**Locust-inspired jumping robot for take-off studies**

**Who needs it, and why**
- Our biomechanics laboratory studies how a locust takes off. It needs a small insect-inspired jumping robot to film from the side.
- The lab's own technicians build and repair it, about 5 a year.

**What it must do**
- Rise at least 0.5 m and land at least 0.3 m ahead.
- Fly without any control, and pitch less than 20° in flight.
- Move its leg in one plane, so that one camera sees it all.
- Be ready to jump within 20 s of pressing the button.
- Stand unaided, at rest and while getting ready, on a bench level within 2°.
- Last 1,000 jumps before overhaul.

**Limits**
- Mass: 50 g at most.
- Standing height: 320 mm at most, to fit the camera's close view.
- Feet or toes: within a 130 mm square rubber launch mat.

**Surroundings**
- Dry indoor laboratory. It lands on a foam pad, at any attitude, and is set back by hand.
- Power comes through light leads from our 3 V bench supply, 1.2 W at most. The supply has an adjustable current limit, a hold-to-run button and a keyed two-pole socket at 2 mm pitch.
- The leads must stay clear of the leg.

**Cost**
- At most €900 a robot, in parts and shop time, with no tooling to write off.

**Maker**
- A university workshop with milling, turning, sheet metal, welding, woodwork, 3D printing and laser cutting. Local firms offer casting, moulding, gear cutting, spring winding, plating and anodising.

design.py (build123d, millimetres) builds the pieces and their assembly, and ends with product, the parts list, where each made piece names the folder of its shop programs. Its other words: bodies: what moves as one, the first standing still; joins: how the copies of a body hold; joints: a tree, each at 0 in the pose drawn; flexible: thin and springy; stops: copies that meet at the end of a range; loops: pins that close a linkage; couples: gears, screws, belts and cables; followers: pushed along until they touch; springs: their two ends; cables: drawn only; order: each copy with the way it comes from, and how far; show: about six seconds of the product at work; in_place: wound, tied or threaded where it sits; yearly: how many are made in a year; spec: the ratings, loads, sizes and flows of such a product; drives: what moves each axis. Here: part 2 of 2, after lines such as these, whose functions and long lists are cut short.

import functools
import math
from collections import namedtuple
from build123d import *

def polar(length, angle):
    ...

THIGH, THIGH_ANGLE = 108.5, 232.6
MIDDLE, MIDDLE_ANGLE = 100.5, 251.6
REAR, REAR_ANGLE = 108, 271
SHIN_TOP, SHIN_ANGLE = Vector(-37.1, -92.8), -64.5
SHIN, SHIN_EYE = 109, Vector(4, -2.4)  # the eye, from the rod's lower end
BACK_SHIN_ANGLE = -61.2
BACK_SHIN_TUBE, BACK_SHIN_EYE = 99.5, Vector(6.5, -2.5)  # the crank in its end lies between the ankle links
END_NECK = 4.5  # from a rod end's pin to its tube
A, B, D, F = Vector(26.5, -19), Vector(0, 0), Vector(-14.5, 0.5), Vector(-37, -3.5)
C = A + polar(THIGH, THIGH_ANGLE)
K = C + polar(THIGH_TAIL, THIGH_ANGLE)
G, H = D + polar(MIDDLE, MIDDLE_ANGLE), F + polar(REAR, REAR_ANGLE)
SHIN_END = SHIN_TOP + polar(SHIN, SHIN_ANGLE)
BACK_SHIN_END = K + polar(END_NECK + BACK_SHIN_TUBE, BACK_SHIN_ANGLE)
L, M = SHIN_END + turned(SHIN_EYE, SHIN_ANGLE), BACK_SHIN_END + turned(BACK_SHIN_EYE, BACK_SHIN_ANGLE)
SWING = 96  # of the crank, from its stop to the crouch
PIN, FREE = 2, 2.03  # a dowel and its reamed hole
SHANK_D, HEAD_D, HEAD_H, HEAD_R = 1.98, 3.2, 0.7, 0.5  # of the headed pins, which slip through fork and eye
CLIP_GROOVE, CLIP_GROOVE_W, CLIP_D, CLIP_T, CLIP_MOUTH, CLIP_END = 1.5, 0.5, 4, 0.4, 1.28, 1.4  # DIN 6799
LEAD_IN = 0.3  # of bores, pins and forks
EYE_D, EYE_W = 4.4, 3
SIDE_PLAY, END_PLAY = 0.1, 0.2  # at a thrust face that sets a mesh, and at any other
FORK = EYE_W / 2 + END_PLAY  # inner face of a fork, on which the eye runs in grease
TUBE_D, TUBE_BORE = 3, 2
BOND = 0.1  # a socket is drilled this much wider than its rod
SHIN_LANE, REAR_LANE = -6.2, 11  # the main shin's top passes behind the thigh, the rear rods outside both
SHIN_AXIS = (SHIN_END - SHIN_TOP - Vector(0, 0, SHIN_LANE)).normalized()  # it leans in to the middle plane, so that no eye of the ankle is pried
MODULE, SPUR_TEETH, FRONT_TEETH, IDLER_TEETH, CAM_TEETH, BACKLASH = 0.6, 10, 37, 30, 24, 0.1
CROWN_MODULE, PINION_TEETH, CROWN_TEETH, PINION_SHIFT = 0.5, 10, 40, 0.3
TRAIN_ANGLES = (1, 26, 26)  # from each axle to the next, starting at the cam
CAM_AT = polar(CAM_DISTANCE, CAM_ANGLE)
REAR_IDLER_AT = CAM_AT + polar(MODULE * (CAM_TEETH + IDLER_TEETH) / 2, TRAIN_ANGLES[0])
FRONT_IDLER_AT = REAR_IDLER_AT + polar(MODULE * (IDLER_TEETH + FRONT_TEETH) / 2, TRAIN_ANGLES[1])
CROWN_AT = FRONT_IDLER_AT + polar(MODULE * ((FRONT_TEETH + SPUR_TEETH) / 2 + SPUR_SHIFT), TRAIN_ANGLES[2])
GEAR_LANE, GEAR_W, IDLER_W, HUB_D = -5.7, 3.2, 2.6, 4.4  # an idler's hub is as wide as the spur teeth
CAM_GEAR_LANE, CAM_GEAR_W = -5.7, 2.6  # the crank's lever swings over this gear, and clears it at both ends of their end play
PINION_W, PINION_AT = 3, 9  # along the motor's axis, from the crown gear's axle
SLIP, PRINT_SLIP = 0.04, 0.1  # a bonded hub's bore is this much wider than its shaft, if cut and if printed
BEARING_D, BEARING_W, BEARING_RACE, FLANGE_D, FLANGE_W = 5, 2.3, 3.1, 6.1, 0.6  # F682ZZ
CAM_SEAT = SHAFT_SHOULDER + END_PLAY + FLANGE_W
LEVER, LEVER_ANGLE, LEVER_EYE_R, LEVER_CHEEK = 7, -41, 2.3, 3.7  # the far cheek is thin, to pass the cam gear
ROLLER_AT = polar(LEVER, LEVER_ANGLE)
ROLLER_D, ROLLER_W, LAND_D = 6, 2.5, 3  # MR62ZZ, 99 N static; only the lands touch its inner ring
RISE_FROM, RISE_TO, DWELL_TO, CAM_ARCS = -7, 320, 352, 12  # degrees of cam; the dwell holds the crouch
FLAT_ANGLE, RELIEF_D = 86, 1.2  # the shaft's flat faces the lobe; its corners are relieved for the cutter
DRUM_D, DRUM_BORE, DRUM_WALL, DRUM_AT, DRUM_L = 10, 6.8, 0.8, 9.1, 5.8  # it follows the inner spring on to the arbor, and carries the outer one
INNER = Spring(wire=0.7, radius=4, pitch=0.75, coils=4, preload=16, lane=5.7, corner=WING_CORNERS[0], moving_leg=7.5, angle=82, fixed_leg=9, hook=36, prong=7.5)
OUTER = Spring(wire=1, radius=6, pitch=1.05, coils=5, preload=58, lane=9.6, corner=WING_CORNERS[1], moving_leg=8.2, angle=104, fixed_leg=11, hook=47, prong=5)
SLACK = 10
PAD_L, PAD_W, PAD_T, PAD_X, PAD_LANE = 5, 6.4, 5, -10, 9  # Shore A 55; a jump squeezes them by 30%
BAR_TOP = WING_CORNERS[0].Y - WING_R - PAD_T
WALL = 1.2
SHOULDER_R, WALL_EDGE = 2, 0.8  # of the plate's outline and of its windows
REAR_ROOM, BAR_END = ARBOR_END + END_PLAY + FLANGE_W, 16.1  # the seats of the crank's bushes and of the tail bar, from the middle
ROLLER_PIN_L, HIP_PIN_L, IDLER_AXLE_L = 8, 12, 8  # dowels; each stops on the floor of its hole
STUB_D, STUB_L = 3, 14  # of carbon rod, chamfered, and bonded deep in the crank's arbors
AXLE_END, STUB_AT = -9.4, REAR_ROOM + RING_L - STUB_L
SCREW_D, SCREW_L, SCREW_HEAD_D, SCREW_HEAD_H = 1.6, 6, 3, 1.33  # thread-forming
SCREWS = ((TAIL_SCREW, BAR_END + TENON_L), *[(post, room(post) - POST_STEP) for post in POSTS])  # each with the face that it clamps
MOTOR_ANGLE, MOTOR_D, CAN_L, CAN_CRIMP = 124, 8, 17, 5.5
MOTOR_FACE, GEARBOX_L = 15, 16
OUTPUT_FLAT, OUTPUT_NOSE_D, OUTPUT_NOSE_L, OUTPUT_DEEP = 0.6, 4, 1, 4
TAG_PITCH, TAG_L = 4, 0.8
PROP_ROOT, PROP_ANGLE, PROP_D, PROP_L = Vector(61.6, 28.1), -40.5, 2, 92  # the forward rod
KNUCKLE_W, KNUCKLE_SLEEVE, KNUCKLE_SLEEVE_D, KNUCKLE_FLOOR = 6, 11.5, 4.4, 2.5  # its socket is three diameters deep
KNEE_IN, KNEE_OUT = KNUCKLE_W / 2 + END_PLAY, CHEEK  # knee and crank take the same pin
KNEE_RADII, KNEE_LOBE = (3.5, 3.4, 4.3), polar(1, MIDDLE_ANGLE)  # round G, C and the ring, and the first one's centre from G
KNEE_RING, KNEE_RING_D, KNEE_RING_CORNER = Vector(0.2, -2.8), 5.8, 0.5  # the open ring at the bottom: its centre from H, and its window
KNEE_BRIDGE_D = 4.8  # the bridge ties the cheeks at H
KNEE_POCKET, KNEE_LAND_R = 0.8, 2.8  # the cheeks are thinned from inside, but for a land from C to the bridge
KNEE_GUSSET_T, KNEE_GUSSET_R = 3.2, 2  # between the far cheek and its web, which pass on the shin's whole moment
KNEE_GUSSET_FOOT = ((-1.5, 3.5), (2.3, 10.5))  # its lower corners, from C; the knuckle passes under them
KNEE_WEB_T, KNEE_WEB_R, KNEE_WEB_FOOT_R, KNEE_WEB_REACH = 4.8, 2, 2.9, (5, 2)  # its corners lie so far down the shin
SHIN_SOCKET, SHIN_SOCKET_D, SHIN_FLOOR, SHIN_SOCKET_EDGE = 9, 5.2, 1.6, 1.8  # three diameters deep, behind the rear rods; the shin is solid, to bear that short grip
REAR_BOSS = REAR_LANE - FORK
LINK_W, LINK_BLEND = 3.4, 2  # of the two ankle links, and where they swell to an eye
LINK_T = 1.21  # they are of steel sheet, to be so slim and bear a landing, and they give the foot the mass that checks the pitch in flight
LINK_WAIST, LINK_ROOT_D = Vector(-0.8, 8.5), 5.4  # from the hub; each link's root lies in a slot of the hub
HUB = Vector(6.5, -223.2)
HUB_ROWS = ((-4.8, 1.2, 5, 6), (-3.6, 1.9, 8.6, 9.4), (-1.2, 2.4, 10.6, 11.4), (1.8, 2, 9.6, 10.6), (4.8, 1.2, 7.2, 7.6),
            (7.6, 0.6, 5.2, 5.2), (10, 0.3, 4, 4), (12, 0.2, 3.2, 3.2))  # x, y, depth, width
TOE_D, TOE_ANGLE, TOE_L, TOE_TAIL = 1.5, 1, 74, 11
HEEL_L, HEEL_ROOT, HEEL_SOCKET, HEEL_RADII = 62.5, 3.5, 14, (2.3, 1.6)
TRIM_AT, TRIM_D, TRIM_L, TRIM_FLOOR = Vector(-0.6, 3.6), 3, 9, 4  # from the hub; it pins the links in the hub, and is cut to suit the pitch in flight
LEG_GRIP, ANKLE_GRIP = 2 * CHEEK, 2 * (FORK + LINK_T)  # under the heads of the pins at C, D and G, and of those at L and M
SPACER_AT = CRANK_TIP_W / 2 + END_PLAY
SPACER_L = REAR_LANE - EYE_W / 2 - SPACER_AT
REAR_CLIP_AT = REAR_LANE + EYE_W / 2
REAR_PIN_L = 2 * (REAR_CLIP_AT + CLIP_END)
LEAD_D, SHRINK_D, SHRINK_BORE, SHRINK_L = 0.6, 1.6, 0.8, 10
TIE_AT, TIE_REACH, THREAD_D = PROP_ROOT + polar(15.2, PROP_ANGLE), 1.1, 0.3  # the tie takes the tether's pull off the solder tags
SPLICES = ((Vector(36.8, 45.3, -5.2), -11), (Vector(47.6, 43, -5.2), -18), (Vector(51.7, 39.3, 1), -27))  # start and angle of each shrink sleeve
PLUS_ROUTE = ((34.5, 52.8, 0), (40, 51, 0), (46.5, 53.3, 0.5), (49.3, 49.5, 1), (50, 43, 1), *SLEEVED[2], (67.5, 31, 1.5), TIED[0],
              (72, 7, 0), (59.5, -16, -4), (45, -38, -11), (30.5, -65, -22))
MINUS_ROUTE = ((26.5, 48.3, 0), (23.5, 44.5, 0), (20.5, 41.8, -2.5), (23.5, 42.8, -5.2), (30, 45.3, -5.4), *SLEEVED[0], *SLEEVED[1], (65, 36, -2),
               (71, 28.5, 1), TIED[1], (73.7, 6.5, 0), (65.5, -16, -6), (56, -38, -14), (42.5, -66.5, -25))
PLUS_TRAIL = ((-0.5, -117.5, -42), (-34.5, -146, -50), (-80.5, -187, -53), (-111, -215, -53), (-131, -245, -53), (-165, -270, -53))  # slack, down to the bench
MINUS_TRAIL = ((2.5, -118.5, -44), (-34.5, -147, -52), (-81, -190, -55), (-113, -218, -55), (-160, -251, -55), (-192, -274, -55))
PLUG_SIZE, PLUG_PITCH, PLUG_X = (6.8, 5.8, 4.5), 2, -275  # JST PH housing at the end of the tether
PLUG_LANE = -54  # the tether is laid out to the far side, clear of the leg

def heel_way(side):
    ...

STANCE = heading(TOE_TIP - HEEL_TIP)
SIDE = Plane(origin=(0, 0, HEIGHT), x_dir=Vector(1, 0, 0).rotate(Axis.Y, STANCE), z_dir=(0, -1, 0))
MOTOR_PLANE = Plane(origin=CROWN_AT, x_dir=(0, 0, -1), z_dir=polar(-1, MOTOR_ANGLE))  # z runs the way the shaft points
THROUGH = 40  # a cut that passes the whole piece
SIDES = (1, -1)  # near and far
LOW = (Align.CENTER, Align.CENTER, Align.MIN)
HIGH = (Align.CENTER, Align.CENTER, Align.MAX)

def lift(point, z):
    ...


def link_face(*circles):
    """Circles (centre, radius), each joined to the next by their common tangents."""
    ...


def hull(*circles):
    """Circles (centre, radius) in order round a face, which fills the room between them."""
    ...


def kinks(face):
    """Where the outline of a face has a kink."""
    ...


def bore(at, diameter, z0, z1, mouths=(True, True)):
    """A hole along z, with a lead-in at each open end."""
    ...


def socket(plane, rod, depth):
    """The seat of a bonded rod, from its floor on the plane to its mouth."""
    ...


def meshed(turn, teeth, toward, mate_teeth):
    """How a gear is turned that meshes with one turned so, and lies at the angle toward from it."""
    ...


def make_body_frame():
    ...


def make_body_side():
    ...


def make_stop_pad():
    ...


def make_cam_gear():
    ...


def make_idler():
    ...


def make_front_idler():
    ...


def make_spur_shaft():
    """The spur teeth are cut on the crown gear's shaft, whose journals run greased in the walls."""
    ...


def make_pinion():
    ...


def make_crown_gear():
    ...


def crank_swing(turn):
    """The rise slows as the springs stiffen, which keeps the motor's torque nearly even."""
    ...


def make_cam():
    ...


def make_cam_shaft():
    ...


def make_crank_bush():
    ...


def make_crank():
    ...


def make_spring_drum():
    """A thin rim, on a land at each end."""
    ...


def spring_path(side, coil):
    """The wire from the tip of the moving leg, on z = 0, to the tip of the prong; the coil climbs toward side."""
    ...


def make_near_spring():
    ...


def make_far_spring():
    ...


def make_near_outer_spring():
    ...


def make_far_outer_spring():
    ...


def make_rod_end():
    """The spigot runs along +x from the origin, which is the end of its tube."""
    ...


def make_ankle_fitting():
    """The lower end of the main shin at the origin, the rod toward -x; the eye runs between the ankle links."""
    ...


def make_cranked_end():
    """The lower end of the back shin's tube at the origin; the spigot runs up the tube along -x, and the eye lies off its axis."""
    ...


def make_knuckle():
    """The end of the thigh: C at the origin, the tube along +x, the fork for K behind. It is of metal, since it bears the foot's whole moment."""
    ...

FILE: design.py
def make_knee_block():
    """C at the origin."""
    g, h, top = G - C, H - C, SHIN_TOP - C
    shin = Plane(lift(top, SHIN_LANE), z_dir=SHIN_AXIS)
    cheek = hull(*zip((g + KNEE_LOBE, B, h + KNEE_RING), KNEE_RADII))
    with BuildPart() as knee:
        extrude(cheek, KNEE_OUT, both=True)
        fillet(knee.edges().group_by(Axis.Z)[0] + knee.edges().group_by(Axis.Z)[-1], WALL_EDGE)
        with BuildSketch() as window:
            with Locations(h + KNEE_RING):
                Circle(KNEE_RING_D / 2)
            with Locations(h):
                Circle(KNEE_BRIDGE_D / 2, mode=Mode.SUBTRACT)
            fillet(window.vertices().sort_by(Axis.Y)[-2:], KNEE_RING_CORNER)
        extrude(amount=KNEE_OUT, both=True, mode=Mode.SUBTRACT)
        Box(THROUGH, THROUGH, 2 * KNEE_IN, mode=Mode.SUBTRACT)
        with BuildSketch():
            Rectangle(THROUGH, THROUGH)
            add(link_face((B, KNEE_LAND_R), (h, KNEE_BRIDGE_D / 2)), mode=Mode.SUBTRACT)
        extrude(amount=KNEE_IN + KNEE_POCKET, both=True, mode=Mode.SUBTRACT)
        with Locations(h):  # the bridge between the cheeks is the bearing of the rear rods
            Cylinder(KNEE_BRIDGE_D / 2, 2 * KNEE_IN)
            Cylinder(EYE_D / 2, 2 * REAR_BOSS)
        with Locations(g):  # thrust bosses
            Cylinder(EYE_D / 2, 2 * (KNEE_IN + KNEE_POCKET))
            Box(2 * EYE_D, 2 * EYE_D, 2 * FORK, mode=Mode.SUBTRACT)
        with BuildSketch(Plane.XY.offset(-KNEE_IN)) as web:  # a web on the far cheek carries the main shin's socket
            mouth, floor = (top + polar(reach, SHIN_ANGLE) for reach in KNEE_WEB_REACH)
            add(hull((B, KNEE_WEB_FOOT_R), (mouth, KNEE_WEB_R), (floor, KNEE_WEB_R)))
        extrude(amount=-KNEE_WEB_T)
        with BuildSketch(Plane.XY.offset(-KNEE_OUT)) as crotch:  # a round gusset between web and cheek
            add([cheek, web.sketch_local])
            fillet(ShapeList(kinks(crotch.face())).sort_by_distance((g + top) / 2)[0], KNEE_GUSSET_R)
            Polygon(*KNEE_GUSSET_FOOT, top, g, align=None, mode=Mode.INTERSECT)
        extrude(amount=KNEE_GUSSET_T)
        with Locations(shin.offset(-SHIN_FLOOR)):
            sleeve = Cylinder(SHIN_SOCKET_D / 2, SHIN_SOCKET + SHIN_FLOOR, align=LOW, mode=Mode.PRIVATE)
        add(sleeve.fillet(SHIN_SOCKET_EDGE, sleeve.edges().filter_by(GeomType.CIRCLE).sort_by(Axis.Y)[-1:]))
        add(socket(shin, TUBE_D, SHIN_SOCKET), mode=Mode.SUBTRACT)
        for at in (g, B):
            add(bore(at, FREE, -KNEE_OUT, KNEE_OUT), mode=Mode.SUBTRACT)
        with Locations((0, 0, -KNEE_OUT)):  # room for the head of the knee's pin
            Cylinder(HEAD_D / 2 + END_PLAY, KNEE_WEB_T, align=HIGH, mode=Mode.SUBTRACT)
        add(bore(h, FREE, -REAR_BOSS, REAR_BOSS), mode=Mode.SUBTRACT)
    return knee.part


def link_holes():
    """Of an ankle link, from the hub: place and diameter."""
    return (L - HUB, FREE), (M - HUB, FREE), (TRIM_AT, TRIM_D + BOND)


def ankle_face():
    """A slim bar with an eye at each pin, which flares to its root."""
    upper, lower = L - HUB, M - HUB
    with BuildSketch() as face:
        add(link_face(*[(at, LINK_W / 2) for at in (upper, lower, LINK_WAIST)], (TRIM_AT, LINK_ROOT_D / 2)))
        with Locations(upper, lower):
            Circle(EYE_D / 2)
        fillet(kinks(face.face()), LINK_BLEND)
    return face.sketch


def make_ankle_link():
    """The hub at the origin."""
    with BuildPart() as link:
        extrude(ankle_face(), LINK_T)
        for at, diameter in link_holes():
            with Locations(at):
                Hole(diameter / 2)
    return link.part


def make_foot():
    """The hub at the origin."""
    heels = [Plane(B, z_dir=heel_way(side)) for side in SIDES]
    with BuildPart() as foot:
        for x, y, depth, width in HUB_ROWS:
            with BuildSketch(Plane.YZ.offset(x)):
                with Locations((y, 0)):
                    Ellipse(depth / 2, width / 2)
        loft()
        with Locations(*heels):
            Cone(*HEEL_RADII, HEEL_SOCKET, align=LOW)
        for side in SIDES:  # a slot for each ankle link
            with BuildSketch(Plane.XY.offset(side * (FORK + LINK_T / 2))):
                add(link_face(*[(TRIM_AT + Vector(0, y), (LINK_ROOT_D + PRINT_SLIP) / 2) for y in (0, THROUGH)]))
            extrude(amount=(LINK_T + PRINT_SLIP) / 2, both=True, mode=Mode.SUBTRACT)
        add(socket(Plane(B, z_dir=polar(1, TOE_ANGLE)).offset(-TOE_TAIL), TOE_D, TOE_TAIL + HUB_ROWS[-1][0]), mode=Mode.SUBTRACT)
        for heel in heels:
            add(socket(heel.offset(HEEL_ROOT), TOE_D, HEEL_SOCKET - HEEL_ROOT), mode=Mode.SUBTRACT)
        add(socket(Plane(lift(TRIM_AT, TRIM_FLOOR), z_dir=(0, 0, -1)), TRIM_D, 2 * TRIM_L), mode=Mode.SUBTRACT)
    return foot.part


def clip_groove(z):
    """From z upward."""
    with BuildPart() as groove:
        with BuildSketch(Plane.XY.offset(z)):
            Circle(PIN)
            Circle(CLIP_GROOVE / 2, mode=Mode.SUBTRACT)
        extrude(amount=CLIP_GROOVE_W)
    return groove.part


def headed_pin(grip):
    """The head stands on z = 0; an E-clip sits just past the grip."""
    with BuildPart() as pin:
        Cylinder(SHANK_D / 2, grip + END_PLAY + CLIP_END, align=HIGH)
        chamfer(pin.edges().group_by(Axis.Z)[0], LEAD_IN)
        Cylinder(HEAD_D / 2, HEAD_H, align=LOW)
        fillet(pin.edges().group_by(Axis.Z)[-1], HEAD_R)
        add(clip_groove(-grip - END_PLAY - CLIP_GROOVE_W), mode=Mode.SUBTRACT)
    return pin.part


def make_leg_pin():
    return headed_pin(LEG_GRIP)


def make_ankle_pin():
    return headed_pin(ANKLE_GRIP)


def make_rear_pin():
    with BuildPart() as pin:
        Cylinder(PIN / 2, REAR_PIN_L)
        chamfer(pin.edges().filter_by(GeomType.CIRCLE), LEAD_IN)
        for z in (REAR_CLIP_AT, -REAR_CLIP_AT - CLIP_GROOVE_W):
            add(clip_groove(z), mode=Mode.SUBTRACT)
    return pin.part


def make_spacer():
    with BuildPart() as spacer:
        Cylinder(EYE_D / 2, SPACER_L, align=LOW)
        Hole((PIN + BOND) / 2)
    return spacer.part


def make_trim_mass():
    with BuildPart() as mass:
        Cylinder(TRIM_D / 2, TRIM_L, align=HIGH)
        chamfer(mass.edges().filter_by(GeomType.CIRCLE), LEAD_IN)
    return mass.part


# ---------------------------------------------------------------- bought


def tube(outside, inside, length):
    with BuildPart() as part:
        Cylinder(outside / 2, length, align=LOW)
        if inside:
            Hole(inside / 2)
    return part.part


def dowel(length, diameter=PIN):
    with BuildPart() as pin:
        Cylinder(diameter / 2, length, align=LOW)
        chamfer(pin.edges().filter_by(GeomType.CIRCLE), 0.1 * diameter)
    return pin.part


def make_flanged_ring():
    with BuildPart() as ring:
        Cylinder(BEARING_D / 2, BEARING_W, align=LOW)
        Cylinder(FLANGE_D / 2, FLANGE_W, align=LOW)
        Hole(BEARING_RACE / 2 + 0.05)
    return ring.part


def make_gearbox():
    with BuildPart() as gearbox:
        Cylinder(MOTOR_D / 2, GEARBOX_L, align=HIGH)
        chamfer(gearbox.edges().group_by(Axis.Z)[-1], LEAD_IN)
        Cylinder(OUTPUT_NOSE_D / 2, OUTPUT_NOSE_L, align=LOW)
        Hole(FREE / 2, OUTPUT_DEEP)
    return gearbox.part


def make_motor_can():
    with BuildPart() as can:
        Cylinder(MOTOR_D / 2, CAN_L, align=HIGH)
        fillet(can.edges().group_by(Axis.Z)[0], 0.4)
        with Locations((0, 0, CAN_CRIMP - CAN_L)):  # the rolled groove that holds the brush cap
            Torus(MOTOR_D / 2 + 0.1, 0.35, mode=Mode.SUBTRACT)
        with Locations((0, 0, -CAN_L)):
            Cylinder(MOTOR_D / 2 - 0.6, 0.6, mode=Mode.SUBTRACT)
            with Locations((0, -TAG_PITCH / 2), (0, TAG_PITCH / 2)):  # solder tags
                Box(1.2, 0.4, 2 * TAG_L)
    return can.part


def make_output_shaft():
    with BuildPart() as shaft:
        with Locations((0, 0, MOTOR_FACE - PINION_AT)):
            Cylinder(PIN / 2, MOTOR_FACE - PINION_AT + OUTPUT_DEEP - SIDE_PLAY, align=HIGH)
            with Locations((OUTPUT_FLAT, 0)):
                Box(PIN, PIN, PINION_W, align=(Align.MIN, Align.CENTER, Align.MAX), mode=Mode.SUBTRACT)
    return shaft.part


def make_screw():
    with BuildPart() as screw:
        Cylinder(SCREW_HEAD_D / 2, SCREW_HEAD_H, align=LOW)
        fillet(screw.edges().group_by(Axis.Z)[-1], 0.6)
        with Locations((0, 0, SCREW_HEAD_H)):
            Box(1.7, 0.4, 1.4, mode=Mode.SUBTRACT)
            Box(0.4, 1.7, 1.4, mode=Mode.SUBTRACT)
        Cylinder(SCREW_D / 2, SCREW_L - 0.8 * SCREW_D, align=HIGH)
        with Locations((0, 0, -SCREW_L)):
            Cone(0.1 * SCREW_D, SCREW_D / 2, 0.8 * SCREW_D, align=LOW)
    return screw.part


def make_clip():
    with BuildPart() as clip:
        Cylinder(CLIP_D / 2, CLIP_T, align=LOW)
        Hole(CLIP_GROOVE / 2)
        Box(CLIP_D, CLIP_MOUTH, CLIP_T, align=(Align.MIN, Align.CENTER, Align.MIN), mode=Mode.SUBTRACT)
    return clip.part


def make_lead_tie():
    """Two turns of thread round the forward rod, which runs along z, and round both leads beside it."""
    with BuildPart() as tie:
        with BuildSketch():
            with Locations((TIE_REACH / 2, 0)):
                SlotCenterToCenter(TIE_REACH, PROP_D + 2 * THREAD_D)
                SlotCenterToCenter(TIE_REACH, PROP_D, mode=Mode.SUBTRACT)
        extrude(amount=THREAD_D, both=True)
    return tie.part


def make_supply_plug():
    with BuildPart() as plug:
        Box(*PLUG_SIZE, align=(Align.MAX, Align.CENTER, Align.CENTER))
        with Locations((-PLUG_SIZE[0], 0, PLUG_SIZE[2] / 2)):  # flanks of the key
            with GridLocations(0, PLUG_SIZE[1], 1, 2):
                Box(1.5 * PLUG_SIZE[0], 4.6, 1.4, mode=Mode.SUBTRACT)
        with Locations(Plane.YZ):
            with GridLocations(PLUG_PITCH, 0, 2, 1):
                Box(1.4, 1.6, 2, mode=Mode.SUBTRACT)
    return plug.part


# ---------------------------------------------------------------- assembly


def place(at, z=0, turn=0, side=1):
    """A piece that lies in the side view; side -1 turns it over."""
    return SIDE.location * Pos(lift(at, z)) * Rot(0, 0, turn) * Rot(0 if side > 0 else 180, 0, 0)


def along(start, way):
    """A rod that runs from start."""
    return SIDE.location * Plane(start, z_dir=way).location

def world(at, z=0):
    return list(SIDE.from_local_coords(lift(at, z)))


def world_way(way):
    return list(SIDE.from_local_coords(Vector(way)) - SIDE.origin)


REAR_IDLER_TURN = meshed(FLAT_ANGLE, CAM_TEETH, TRAIN_ANGLES[0], IDLER_TEETH)
FRONT_IDLER_TURN = meshed(REAR_IDLER_TURN, IDLER_TEETH, TRAIN_ANGLES[1], FRONT_TEETH)
CROWN_TURN = meshed(FRONT_IDLER_TURN, FRONT_TEETH, TRAIN_ANGLES[2], SPUR_TEETH)
PINION_TURN = (180 + (CROWN_TURN - MOTOR_ANGLE) * CROWN_TEETH) / PINION_TEETH
MOTOR = SIDE.location * MOTOR_PLANE.location * Pos(0, 0, -MOTOR_FACE)
ROD_ENDS = [(A, 0, THIGH_ANGLE), (D, 0, MIDDLE_ANGLE), (G, 0, MIDDLE_ANGLE + 180), (K, 0, BACK_SHIN_ANGLE),
            *[(at, side * REAR_LANE, angle) for side in SIDES for at, angle in ((F, REAR_ANGLE), (H, REAR_ANGLE + 180))]]
LEG_PINS, ANKLE_PINS = [(D, 1), (G, 1), (C, -1)], [L, M]  # place, and the side of the head
CLIPS = [*[(at, LEG_GRIP / 2 + END_PLAY, -side) for at, side in LEG_PINS], *[(at, ANKLE_GRIP / 2 + END_PLAY, -1) for at in ANKLE_PINS],
         *[(at, REAR_CLIP_AT, side) for at in (F, H) for side in SIDES]]
THIGH_TUBE, MIDDLE_TUBE, REAR_TUBE = THIGH - END_NECK - KNUCKLE_FLOOR, MIDDLE - 2 * END_NECK, REAR - 2 * END_NECK

if __name__ == "__main__":
    flanged_ring, inner_ring, bush, pad = make_flanged_ring(), tube(BEARING_RACE, PIN, BEARING_W), make_crank_bush(), make_stop_pad()
    drum, idler_axle, stub_axle = make_spring_drum(), dowel(IDLER_AXLE_L), dowel(STUB_L, STUB_D)
    end, spacer, screw, ankle_link = make_rod_end(), make_spacer(), make_screw(), make_ankle_link()
    rear_tube, rear_toe = tube(TUBE_D, TUBE_BORE, REAR_TUBE), tube(TOE_D, 0, HEEL_L)
    leg_pin, ankle_pin, rear_pin, clip = make_leg_pin(), make_ankle_pin(), make_rear_pin(), make_clip()
    shrink_sleeve = tube(SHRINK_D, SHRINK_BORE, SHRINK_L)
    assembly = Compound(children=[
        place(B) * make_body_frame(),  # Body frame-1
        place(B) * make_body_side(),  # Body side-1
        *[place(at, -face - WALL, side=-1) * screw for at, face in SCREWS],  # Body screw
        *[place(Vector(PAD_X, BAR_TOP), side * PAD_LANE) * Rot(-90, 0, 0) * pad for side in SIDES],  # Stop pad
        along(PROP_ROOT, polar(1, PROP_ANGLE)) * tube(PROP_D, 0, PROP_L),  # Forward rod-1
        *[place(B, side * (REAR_ROOM - FLANGE_W), side=side) * bush for side in SIDES],  # Crank bush
        *[place(CAM_AT, side * (CAM_SEAT - FLANGE_W), side=side) * flanged_ring for side in SIDES],  # Bearing outer ring
        *[place(CAM_AT, side * (CAM_SEAT - FLANGE_W), side=side) * inner_ring for side in SIDES],  # Bearing inner ring
        MOTOR * make_gearbox(),  # Motor gearbox-1
        MOTOR * Pos(0, 0, -GEARBOX_L) * make_motor_can(),  # Motor can-1
        MOTOR * Rot(0, 0, PINION_TURN) * make_output_shaft(),  # Motor shaft-1
        MOTOR * Pos(0, 0, MOTOR_FACE - PINION_AT - PINION_W) * Rot(0, 0, PINION_TURN) * make_pinion(),  # Pinion-1
        place(CROWN_AT, turn=CROWN_TURN) * make_crown_gear(),  # Crown gear-1
        place(CROWN_AT, turn=CROWN_TURN) * make_spur_shaft(),  # Spur shaft-1
        *[place(at, AXLE_END) * idler_axle for at in (FRONT_IDLER_AT, REAR_IDLER_AT)],  # Idler axle
        place(FRONT_IDLER_AT, GEAR_LANE, FRONT_IDLER_TURN) * make_front_idler(),  # Front idler-1
        place(REAR_IDLER_AT, GEAR_LANE, REAR_IDLER_TURN) * make_idler(),  # Idler-1
        place(CAM_AT, CAM_GEAR_LANE, FLAT_ANGLE) * make_cam_gear(),  # Cam gear-1
        place(CAM_AT, turn=FLAT_ANGLE) * make_cam_shaft(),  # Cam shaft-1
        place(CAM_AT) * make_cam(),  # Cam-1
        place(B) * make_crank(),  # Crank-1
        *[place(B, side * STUB_AT, side=side) * stub_axle for side in SIDES],  # Stub axle
        place(ROLLER_AT, -LEVER_CHEEK) * dowel(ROLLER_PIN_L),  # Roller pin-1
        place(ROLLER_AT, -ROLLER_W / 2) * tube(ROLLER_D, BEARING_RACE + 0.1, ROLLER_W),  # Roller outer ring-1
        place(ROLLER_AT, -ROLLER_W / 2) * tube(BEARING_RACE, PIN, ROLLER_W),  # Roller inner ring-1
        place(B, INNER.lane) * make_near_spring(),  # Near torsion spring-1
        place(B, -INNER.lane) * make_far_spring(),  # Far torsion spring-1
        *[place(B, side * DRUM_AT, side=side) * drum for side in SIDES],  # Spring drum
        place(B, OUTER.lane) * make_near_outer_spring(),  # Near outer torsion spring-1
        place(B, -OUTER.lane) * make_far_outer_spring(),  # Far outer torsion spring-1
        *[place(at + polar(END_NECK, angle), z, angle) * end for at, z, angle in ROD_ENDS],  # Rod end
        along(A + polar(END_NECK, THIGH_ANGLE), C - A) * tube(TUBE_D, TUBE_BORE, THIGH_TUBE),  # Thigh tube-1
        *[along(lift(F + polar(END_NECK, REAR_ANGLE), side * REAR_LANE), H - F) * rear_tube for side in SIDES],  # Rear tube
        along(D + polar(END_NECK, MIDDLE_ANGLE), G - D) * tube(TUBE_D, TUBE_BORE, MIDDLE_TUBE),  # Middle tube-1
        along(lift(SHIN_TOP, SHIN_LANE), SHIN_AXIS) * tube(TUBE_D, 0, SHIN),  # Main shin rod-1
        along(BACK_SHIN_END, K - BACK_SHIN_END) * tube(TUBE_D, TUBE_BORE, BACK_SHIN_TUBE),  # Back shin tube-1
        place(C, turn=THIGH_ANGLE + 180) * make_knuckle(),  # Knuckle-1
        place(C) * make_knee_block(),  # Knee block-1
        place(BACK_SHIN_END, turn=BACK_SHIN_ANGLE) * make_cranked_end(),  # Cranked end-1
        place(SHIN_END, turn=SHIN_ANGLE) * make_ankle_fitting(),  # Ankle fitting-1
        place(A, -HIP_PIN_L / 2) * dowel(HIP_PIN_L),  # Hip pin-1
        *[place(at, side * LEG_GRIP / 2, side=side) * leg_pin for at, side in LEG_PINS],  # Leg pin
        *[place(at, ANKLE_GRIP / 2) * ankle_pin for at in ANKLE_PINS],  # Ankle pin
        place(K, -KNUCKLE_W / 2) * dowel(KNUCKLE_W),  # Knuckle pin-1
        *[place(at) * rear_pin for at in (F, H)],  # Rear pin
        *[place(F, side * SPACER_AT, side=side) * spacer for side in SIDES],  # Spacer
        place(HUB) * make_foot(),  # Foot-1
        *[place(HUB, z) * ankle_link for z in (FORK, -FORK - LINK_T)],  # Ankle link
        *[place(at, side * (z + (CLIP_GROOVE_W - CLIP_T) / 2), 180, side) * clip for at, z, side in CLIPS],  # E-clip
        place(HUB + TRIM_AT, TRIM_FLOOR) * make_trim_mass(),  # Trim mass-1
        along(HUB - polar(TOE_TAIL, TOE_ANGLE), polar(1, TOE_ANGLE)) * tube(TOE_D, 0, TOE_L),  # Front toe-1
        *[along(HUB + heel_way(side) * HEEL_ROOT, heel_way(side)) * rear_toe for side in SIDES],  # Rear toe
        *[along(start, polar(1, angle)) * shrink_sleeve for start, angle in SPLICES],  # Shrink sleeve
        SIDE.location * Plane(TIE_AT, x_dir=(0, 0, 1), z_dir=polar(1, PROP_ANGLE)).location * make_lead_tie(),  # Lead tie-1
        Pos(PLUG_X, -PLUG_LANE, PLUG_SIZE[2] / 2) * make_supply_plug(),  # Supply plug-1
    ])


def lead(finish, route, trail, pole):
    """A lead from a solder tag of the motor along a route (x, y, z) that moves with the body, and a trail that stays, to a pole of the plug."""
    tag = MOTOR_PLANE.from_local_coords((0, pole * TAG_PITCH / 2, -MOTOR_FACE - GEARBOX_L - CAN_L - TAG_L))
    plug = SIDE.to_local_coords(Vector(PLUG_X - 1, -PLUG_LANE - pole * PLUG_PITCH / 2, PLUG_SIZE[2] / 2))
    points, bodies = [tag, *map(Vector, (*route, *trail)), plug], ["body"] * (1 + len(route)) + ["foot"] * (len(trail) + 1)
    ways = [(b - a).normalized() for a, b in zip(points, points[1:])]
    ways = [polar(1, MOTOR_ANGLE), *[(a + b).normalized() for a, b in zip(ways, ways[1:])], polar(-1, STANCE)]
    return {"d": LEAD_D, "finish": finish, "through": [[body, world(point), world_way(way)] for body, point, way in zip(bodies, points, ways)]}


def copies(piece, *numbers):
    return [f"{piece}-{number}" for number in numbers]


def hinge(name, on, moves, at, **more):
    return {"name": name, "type": "hinge", "on": on, "moves": moves, "at": world(at), "axis": ACROSS, **more}


def spring_ends(copy, side, coil):
    path = spring_path(side, coil)
    return {"copy": copy, "from": ["body", world(path @ 1, side * coil.lane)], "to": ["crank", world(path @ 0, side * coil.lane)]}


def stroke(turn, seconds):
    return {"move": {"cam": turn, "crank": max(crank_swing(turn), 0)}, "seconds": seconds, "steady": True}


def put(names, way, travel, **more):
    return {"put": names if isinstance(names, list) else [names], "from": world_way(way), "travel": travel, **more}


def pinned(pin, clip, way):
    return put(pin, way, 16), put(f"E-clip-{clip}", polar(1, 0), 6)


def rod_group(name, tube_copy, way, upper, lower):
    """A tube that runs that way, with a fitting bonded to each end.

    The epoxy cures with the link on a drilled plate: a dowel through each eye sets the length, and holds both eyes parallel."""
    return {"group": name, "steps": [{"put": [tube_copy]}, put(upper, -way.normalized(), 16), put(lower, way.normalized(), 16)]}


def carbon(outside, inside, length):
    stock = f"tube {outside:g} x {inside:g}" if inside else f"rod {outside:g}"
    grams = round(math.pi / 4 * (outside ** 2 - inside ** 2) * length * 1.55e-3, 2)
    return {"bought": f"pultruded carbon fibre {stock}, cut to {length:g}", "material": "carbon fibre", "finish": "black plastic", "grams": grams}


def made(folder, material, finish):
    return {"folder": folder, "material": material, "finish": finish}


ACROSS, NEAR, FAR = [0, 1, 0], Vector(0, 0, 1), Vector(0, 0, -1)
GREEN, PALE, BLACK, NATURAL, ANODISED = "#b2ca74 plastic", "#b4c694 plastic", "black plastic", "#d8dcb4 plastic", "black anodised"
OLIVE_ZINC = "#aab88c zinc steel"
RPM, RATED, STALLED = 47, 0.016, 0.049  # at the gearbox's shaft
GEAR_MOTOR = f"coreless planetary gear motor {MOTOR_D} mm, 700:1, 3 V, 0.4 A stalled, {RPM} rpm, {RATED} N m rated, {STALLED} N m stalled"
FLANGED_BEARING, ROLLER_BEARING = "flanged ball bearing F682ZZ, 2 x 5 x 2.3", "ball bearing MR62ZZ, 2 x 6 x 2.5"
SPRINGS = (("Near torsion spring-1", 1, INNER), ("Far torsion spring-1", -1, INNER),
           ("Near outer torsion spring-1", 1, OUTER), ("Far outer torsion spring-1", -1, OUTER))
CHARGE_STEPS, CHARGE_SECONDS = 16, 6.5
CROWN_RATIO = CROWN_TEETH / PINION_TEETH
RATIO, EFFICIENCY = CROWN_RATIO * CAM_TEETH / SPUR_TEETH, 0.75  # from the motor's shaft to the cam

product = {
    "name": "Locust-inspired eight-bar jumping robot",
    "yearly": 5,
    "pieces": {
        "Body frame": made("body_frame", "PA12", GREEN),
        "Body side": made("body_side", "PA12", GREEN),
        "Crank": made("crank", "PA12", GREEN),
        "Crown gear": made("crown_gear", "resin", GREEN),
        "Knee block": made("knee_block", "resin", PALE),
        "Ankle fitting": made("ankle_fitting", "resin", PALE),
        "Foot": made("foot", "resin", PALE),
        "Rod end": made("rod_end", "aluminium 7075-T6", ANODISED),
        "Ankle link": made("ankle_link", "structural steel S355", OLIVE_ZINC),
        "Cranked end": made("cranked_end", "aluminium 7075-T6", ANODISED),
        "Knuckle": made("knuckle", "aluminium 7075-T6", ANODISED),
        "Spring drum": made("spring_drum", "PA12", GREEN),
        "Spur shaft": made("spur_shaft", "aluminium 7075-T6", "aluminium"),
        "Cam gear": made("cam_gear", "aluminium 7075-T6", "aluminium"),
        "Cam": made("cam", "aluminium 7075-T6", "aluminium"),
        "Idler": made("idler", "acetal (POM)", NATURAL),
        "Front idler": made("front_idler", "acetal (POM)", NATURAL),
        "Crank bush": made("crank_bush", "acetal (POM)", BLACK),
        "Spacer": made("spacer", "acetal (POM)", BLACK),
        "Trim mass": made("trim_mass", "brass C360", "brass"),
        "Cam shaft": made("cam_shaft", "aluminium 7075-T6", "aluminium"),
        "Leg pin": made("leg_pin", "aluminium 7075-T6", "aluminium"),
        "Ankle pin": made("ankle_pin", "aluminium 7075-T6", "aluminium"),
        "Rear pin": made("rear_pin", "aluminium 7075-T6", ANODISED),
        "Near torsion spring": {**made("near_spring", "spring steel", "blackened steel"), "flexible": True},
        "Far torsion spring": {**made("far_spring", "spring steel", "blackened steel"), "flexible": True},
        "Near outer torsion spring": {**made("near_outer_spring", "spring steel", "blackened steel"), "flexible": True},
        "Far outer torsion spring": {**made("far_outer_spring", "spring steel", "blackened steel"), "flexible": True},
        "Stop pad": made("stop_pad", "rubber", "black rubber"),
        "Motor gearbox": {"bought": GEAR_MOTOR, "material": "PA6-GF30", "finish": BLACK, "grams": 1.2},
        "Motor can": {"bought": GEAR_MOTOR, "material": "steel, nickel plated", "finish": "nickel", "grams": 3.2},
        "Motor shaft": {"bought": GEAR_MOTOR, "material": "stainless steel", "finish": "steel", "grams": 0.24},
        "Pinion": {"bought": f"brass motor pinion, module {CROWN_MODULE}, {PINION_TEETH} teeth, for a {PIN} mm D shaft", "material": "brass", "finish": "brass", "grams": 0.44},
        "Bearing outer ring": {"bought": FLANGED_BEARING, "material": "bearing steel", "finish": "steel", "grams": 0.17},
        "Bearing inner ring": {"bought": FLANGED_BEARING, "material": "bearing steel", "finish": "steel", "grams": 0.07},
        "Roller outer ring": {"bought": ROLLER_BEARING, "material": "bearing steel", "finish": "steel", "grams": 0.22},
        "Roller inner ring": {"bought": ROLLER_BEARING, "material": "bearing steel", "finish": "steel", "grams": 0.08},
        "Thigh tube": carbon(TUBE_D, TUBE_BORE, THIGH_TUBE),
        "Middle tube": carbon(TUBE_D, TUBE_BORE, MIDDLE_TUBE),
        "Rear tube": carbon(TUBE_D, TUBE_BORE, REAR_TUBE),
        "Main shin rod": carbon(TUBE_D, 0, SHIN),
        "Back shin tube": carbon(TUBE_D, TUBE_BORE, BACK_SHIN_TUBE),
        "Forward rod": carbon(PROP_D, 0, PROP_L),
        "Front toe": carbon(TOE_D, 0, TOE_L),
        "Rear toe": carbon(TOE_D, 0, HEEL_L),
        "Stub axle": carbon(STUB_D, 0, STUB_L),
        "Roller pin": {"bought": f"ISO2338 {PIN}x{ROLLER_PIN_L}"},
        "Knuckle pin": {"bought": f"ISO2338 {PIN}x{KNUCKLE_W}"},
        "Hip pin": {"bought": f"ISO2338 {PIN}x{HIP_PIN_L}"},
        "Idler axle": {"bought": f"ISO2338 {PIN}x{IDLER_AXLE_L}"},
        "Body screw": {"bought": f"TAPPING {SCREW_D}x{SCREW_L}"},
        "E-clip": {"bought": "DIN6799 1.5"},
        "Shrink sleeve": {"bought": "heat-shrink sleeve 1.6 x 10", "material": "polyolefin", "finish": BLACK, "grams": 0.02},
        "Lead tie": {"bought": f"waxed lacing thread {THREAD_D}", "material": "polyester thread", "finish": BLACK, "grams": 0.003},
        "Supply plug": {"bought": "JST PH plug, 2 poles, 2 mm pitch, 2 A, to the 3 V bench supply",
                        "material": "PA6", "finish": "white plastic", "grams": 0.15},
    },
    "bodies": {
        "foot": ["Foot-1", *copies("Ankle link", 1, 2), *copies("Ankle pin", 1, 2), *copies("E-clip", 4, 5), "Trim mass-1", "Front toe-1", *copies("Rear toe", 1, 2)],
        "body": ["Body frame-1", "Body side-1", *copies("Body screw", 1, 2, 3), *copies("Stop pad", 1, 2), "Forward rod-1", *copies("Crank bush", 1, 2),
                 *copies("Bearing outer ring", 1, 2), "Motor gearbox-1", "Motor can-1", *copies("Idler axle", 1, 2), "Hip pin-1",
                 *[copy for copy, *_ in SPRINGS], *copies("Shrink sleeve", 1, 2, 3), "Lead tie-1"],
        "motor shaft": ["Motor shaft-1", "Pinion-1"],
        "crown": ["Crown gear-1", "Spur shaft-1"],
        "front idler": ["Front idler-1"],
        "rear idler": ["Idler-1"],
        "cam": ["Cam-1", "Cam shaft-1", "Cam gear-1", *copies("Bearing inner ring", 1, 2)],
        "crank": ["Crank-1", *copies("Stub axle", 1, 2), *copies("Spring drum", 1, 2), "Roller pin-1", "Roller inner ring-1", "Leg pin-1", "E-clip-1"],
        "roller": ["Roller outer ring-1"],
        "thigh": ["Rod end-1", "Thigh tube-1", "Knuckle-1", "Knuckle pin-1"],
        "middle rod": [*copies("Rod end", 2, 3), "Middle tube-1"],
        "rear rods": [*copies("Rod end", 5, 6, 7, 8), *copies("Rear tube", 1, 2), *copies("Rear pin", 1, 2),
                      *copies("E-clip", 6, 7, 8, 9), *copies("Spacer", 1, 2)],
        "main shin": ["Knee block-1", *copies("Leg pin", 2, 3), *copies("E-clip", 2, 3), "Main shin rod-1", "Ankle fitting-1"],
        "back shin": ["Rod end-4", "Back shin tube-1", "Cranked end-1"],
    },
    "joins": [
        *[[copy, "Body frame-1", "glue"] for copy in (*copies("Stop pad", 1, 2), "Forward rod-1", "Bearing outer ring-1", *copies("Idler axle", 1, 2))],
        ["Motor gearbox-1", "Body frame-1", "glue"],  # a soft adhesive, so that the motor pulls out again with its pinion
        ["Bearing outer ring-2", "Body side-1", "glue"],
        ["Crank bush-1", "Body frame-1", "press"], ["Crank bush-2", "Body side-1", "press"],
        ["Lead tie-1", "Forward rod-1", "tie"],
        ["Pinion-1", "Motor shaft-1", "glue"], ["Crown gear-1", "Spur shaft-1", "glue"],
        ["Cam-1", "Cam shaft-1", "glue"], ["Cam gear-1", "Cam shaft-1", "glue"],  # the flats carry the torque
        *[[copy, "Crank-1", "glue"] for copy in (*copies("Stub axle", 1, 2), "Roller pin-1")],
        *[[f"Rod end-{k}", tube_copy, "glue"]
          for k, tube_copy in enumerate(("Thigh tube-1", "Middle tube-1", "Middle tube-1", "Back shin tube-1", *copies("Rear tube", 1, 1, 2, 2)), 1)],
        ["Knuckle pin-1", "Knuckle-1", "glue"],  # flush in both cheeks, since it swings in between those of the knee
        ["Knuckle-1", "Thigh tube-1", "glue"], ["Cranked end-1", "Back shin tube-1", "glue"],
        ["Main shin rod-1", "Knee block-1", "glue"], ["Ankle fitting-1", "Main shin rod-1", "glue"],
        *[[copy, "Foot-1", "glue"] for copy in (*copies("Ankle link", 1, 2), "Trim mass-1", "Front toe-1", *copies("Rear toe", 1, 2))],
    ],
    # The toes stay on the bench. The leg has one degree of freedom: its six joints follow the crank through the loops.
    "joints": [
        hinge("ankle", "foot", "main shin", L, range=[-38.8, 0]),
        hinge("knee", "main shin", "thigh", C, range=[0, 57.7]),
        hinge("hip", "thigh", "body", A, range=[-44.3, 0]),
        hinge("cam", "body", "cam", CAM_AT),
        hinge("rear idler", "body", "rear idler", REAR_IDLER_AT),
        hinge("front idler", "body", "front idler", FRONT_IDLER_AT),
        hinge("crown", "body", "crown", CROWN_AT),
        hinge("motor", "body", "motor shaft", CROWN_AT + polar(MOTOR_FACE, MOTOR_ANGLE), axis=world_way(polar(-1, MOTOR_ANGLE))),
        hinge("crank", "body", "crank", B, range=[0, SWING]),  # each jump drives it 8 degrees further, into the pads
        hinge("roller", "crank", "roller", ROLLER_AT),
        hinge("middle rod", "crank", "middle rod", D, range=[-48.4, 0]),
        hinge("rear rods", "crank", "rear rods", F, range=[-50.7, 0]),
        hinge("back shin", "thigh", "back shin", K, range=[-54.8, 0]),
    ],
    "loops": [{"between": pair, "at": world(at), "axis": ACROSS}
              for pair, at in ((["middle rod", "main shin"], G), (["rear rods", "main shin"], H), (["back shin", "foot"], M))],
    "couples": [
        {"follows": "rear idler", "drive": "cam", "ratio": -CAM_TEETH / IDLER_TEETH, "between": ["Idler-1", "Cam gear-1"]},
        {"follows": "front idler", "drive": "rear idler", "ratio": -IDLER_TEETH / FRONT_TEETH, "between": ["Front idler-1", "Idler-1"]},
        {"follows": "crown", "drive": "front idler", "ratio": -FRONT_TEETH / SPUR_TEETH, "between": ["Spur shaft-1", "Front idler-1"]},
        {"follows": "motor", "drive": "crown", "ratio": -CROWN_RATIO, "between": ["Pinion-1", "Crown gear-1"]},
    ],
    "followers": [{"joint": "crank", "between": ["Roller outer ring-1", "Cam-1"], "toward": -1}],
    "stops": [{"joint": "crank", "at": 0, "between": ["Crank-1", "Stop pad-1"]}],
    "springs": [spring_ends(*row) for row in SPRINGS],
    "drives": [{"joint": "cam", "by": ["Motor gearbox-1", "Motor shaft-1"],
                "rated": RATED * RATIO * EFFICIENCY, "peak": STALLED * RATIO * EFFICIENCY, "speed": RPM * 360 / 60 / RATIO}],  # running free
    # One rail: 3 V from a bench supply, through its hold-to-run button, which is also the stop. Winding draws 0.14 A.
    # The supply is limited to 0.18 A, which spares the gears if the leg is blocked.
    # The plug is keyed, since the cam would jam on its step if it ran backward.
    # The only load is the motor, by the red (plus) and the blue (minus) lead. There is no board, sensor or battery on the robot.
    "cables": [lead("#6a3030 plastic", PLUS_ROUTE, PLUS_TRAIL, 1), lead("#2c3448 plastic", MINUS_ROUTE, MINUS_TRAIL, -1)],
    "order": [
        {"group": "crank", "steps": [
            {"put": ["Crank-1"]},
            put(["Roller outer ring-1", "Roller inner ring-1"], ROLLER_AT.normalized(), 10),
            put("Roller pin-1", FAR, 14), put("Stub axle-1", NEAR, 10), put("Stub axle-2", FAR, 10),
            *[put(copy, NEAR * side, 14) for copy, side, _ in SPRINGS[:2]],
            # Each outer spring goes on wound to its preload, held by a thread from leg to leg round the front of its coil.
            put("Spring drum-1", NEAR, 12), put("Near outer torsion spring-1", NEAR, 12)]},
        {"group": "crown", "steps": [{"put": ["Spur shaft-1"]}, put("Crown gear-1", NEAR, 10)]},
        {"group": "side", "steps": [{"put": ["Body side-1"]}, put("Crank bush-2", NEAR, 8), put(["Bearing outer ring-2", "Bearing inner ring-2"], NEAR, 8)]},
        {"group": "motor", "steps": [{"put": ["Motor gearbox-1", "Motor can-1", "Motor shaft-1"]}, put("Pinion-1", polar(-1, MOTOR_ANGLE), 8)]},
        rod_group("thigh", "Thigh tube-1", C - A, "Rod end-1", "Knuckle-1"),
        rod_group("middle rod", "Middle tube-1", G - D, "Rod end-2", "Rod end-3"),
        rod_group("near rear rod", "Rear tube-1", H - F, "Rod end-5", "Rod end-6"),
        rod_group("far rear rod", "Rear tube-2", H - F, "Rod end-7", "Rod end-8"),
        rod_group("main shin", "Main shin rod-1", SHIN_AXIS, "Knee block-1", "Ankle fitting-1"),
        rod_group("back shin", "Back shin tube-1", BACK_SHIN_END - K, "Rod end-4", "Cranked end-1"),
        {"group": "foot", "steps": [{"put": ["Foot-1"]}, put(copies("Ankle link", 1, 2), polar(1, 90), 10), put("Trim mass-1", FAR, 12), put("Front toe-1", polar(1, TOE_ANGLE), 30),
                                    put("Rear toe-1", heel_way(1), 12), put("Rear toe-2", heel_way(-1), 12)]},
        {"group": "leg", "steps": [
            {"put": ["@main shin"]},
            put("@thigh", polar(1, THIGH_ANGLE), THIGH + 15), *pinned("Leg pin-3", 3, FAR),
            put("@back shin", polar(1, 200), 15), put("Knuckle pin-1", FAR, 16),
            put("@foot", polar(1, -20), 30), *pinned("Ankle pin-2", 5, NEAR), *pinned("Ankle pin-1", 4, NEAR)]},
        {"put": ["Body frame-1"]},
        put("Crank bush-1", FAR, 38), put(["Bearing outer ring-1", "Bearing inner ring-1"], FAR, 30),
        put([*copies("Idler axle", 1, 2), "Hip pin-1"], FAR, 30),
        # The crank goes in turned past its stop, so that the springs' legs pass the tail bar and the pegs.
        put("@crank", FAR, 40, turn={"at": world(B), "axis": ACROSS, "angle": -SLACK}),
        put("Cam-1", polar(1, 85), 35), put("Cam shaft-1", FAR, 30), put("Cam gear-1", FAR, 12),
        put("Spring drum-2", FAR, 12), put("Far outer torsion spring-1", FAR, 12),  # they overhang the cam gear
        put("@crown", FAR, 28), put("Idler-1", FAR, 12), put("Front idler-1", FAR, 12), put("@leg", FAR, 60),
        put("@side", FAR, 25), put(copies("Body screw", 1, 2, 3), FAR, 12),
        # With the body shut, the arm is lifted and the pads go in under its wings: that preloads the inner springs. The outer ones' threads are then cut.
        put(copies("Stop pad", 1, 2), polar(1, 180), 12),
        put("@motor", polar(1, MOTOR_ANGLE), 30), put("Forward rod-1", polar(1, PROP_ANGLE), 14),
        put("@middle rod", polar(-1, MIDDLE_ANGLE), MIDDLE + 15), *pinned("Leg pin-2", 2, NEAR),
        put("Leg pin-1", NEAR, 25), put("E-clip-1", polar(1, 90), 8),
        put(copies("Rear pin", 1, 2), NEAR, 28), put("Spacer-1", NEAR, 12), put("Spacer-2", FAR, 12),
        put("@near rear rod", NEAR, 10), put("@far rear rod", FAR, 10), put(copies("E-clip", 6, 7, 8, 9), polar(1, 0), 6),
        *[put(f"Shrink sleeve-{k}", polar(1, angle), 12) for k, (_, angle) in enumerate(SPLICES, 1)],
        {"put": ["Lead tie-1"], "in_place": "tied"},
        put("Supply plug-1", polar(1, 90), 10),
    ],
    "show": [
        # The cam folds the leg and winds the springs.
        *[stroke(RISE_TO * k / CHARGE_STEPS, CHARGE_SECONDS / CHARGE_STEPS) for k in range(1, CHARGE_STEPS + 1)],
        {"move": {"cam": DWELL_TO - 17, "crank": SWING}, "seconds": 0.6, "steady": True},  # it dwells in the crouch
        {"move": {"cam": 360, "crank": 0}, "seconds": 0.08, "steady": True},  # the roller drops off the step, and the leg kicks
    ],
    "spec": {
        "grams": 36,
        "volts": 3,
        "watts": 1.2,
        "loads": [{"joint": "crank", "newton_metres": 0.38}, {"on": "Foot-1", "newtons": 17, "way": [0, 0, 1]}],  # the four springs at the crouch, and the kick
    },
}
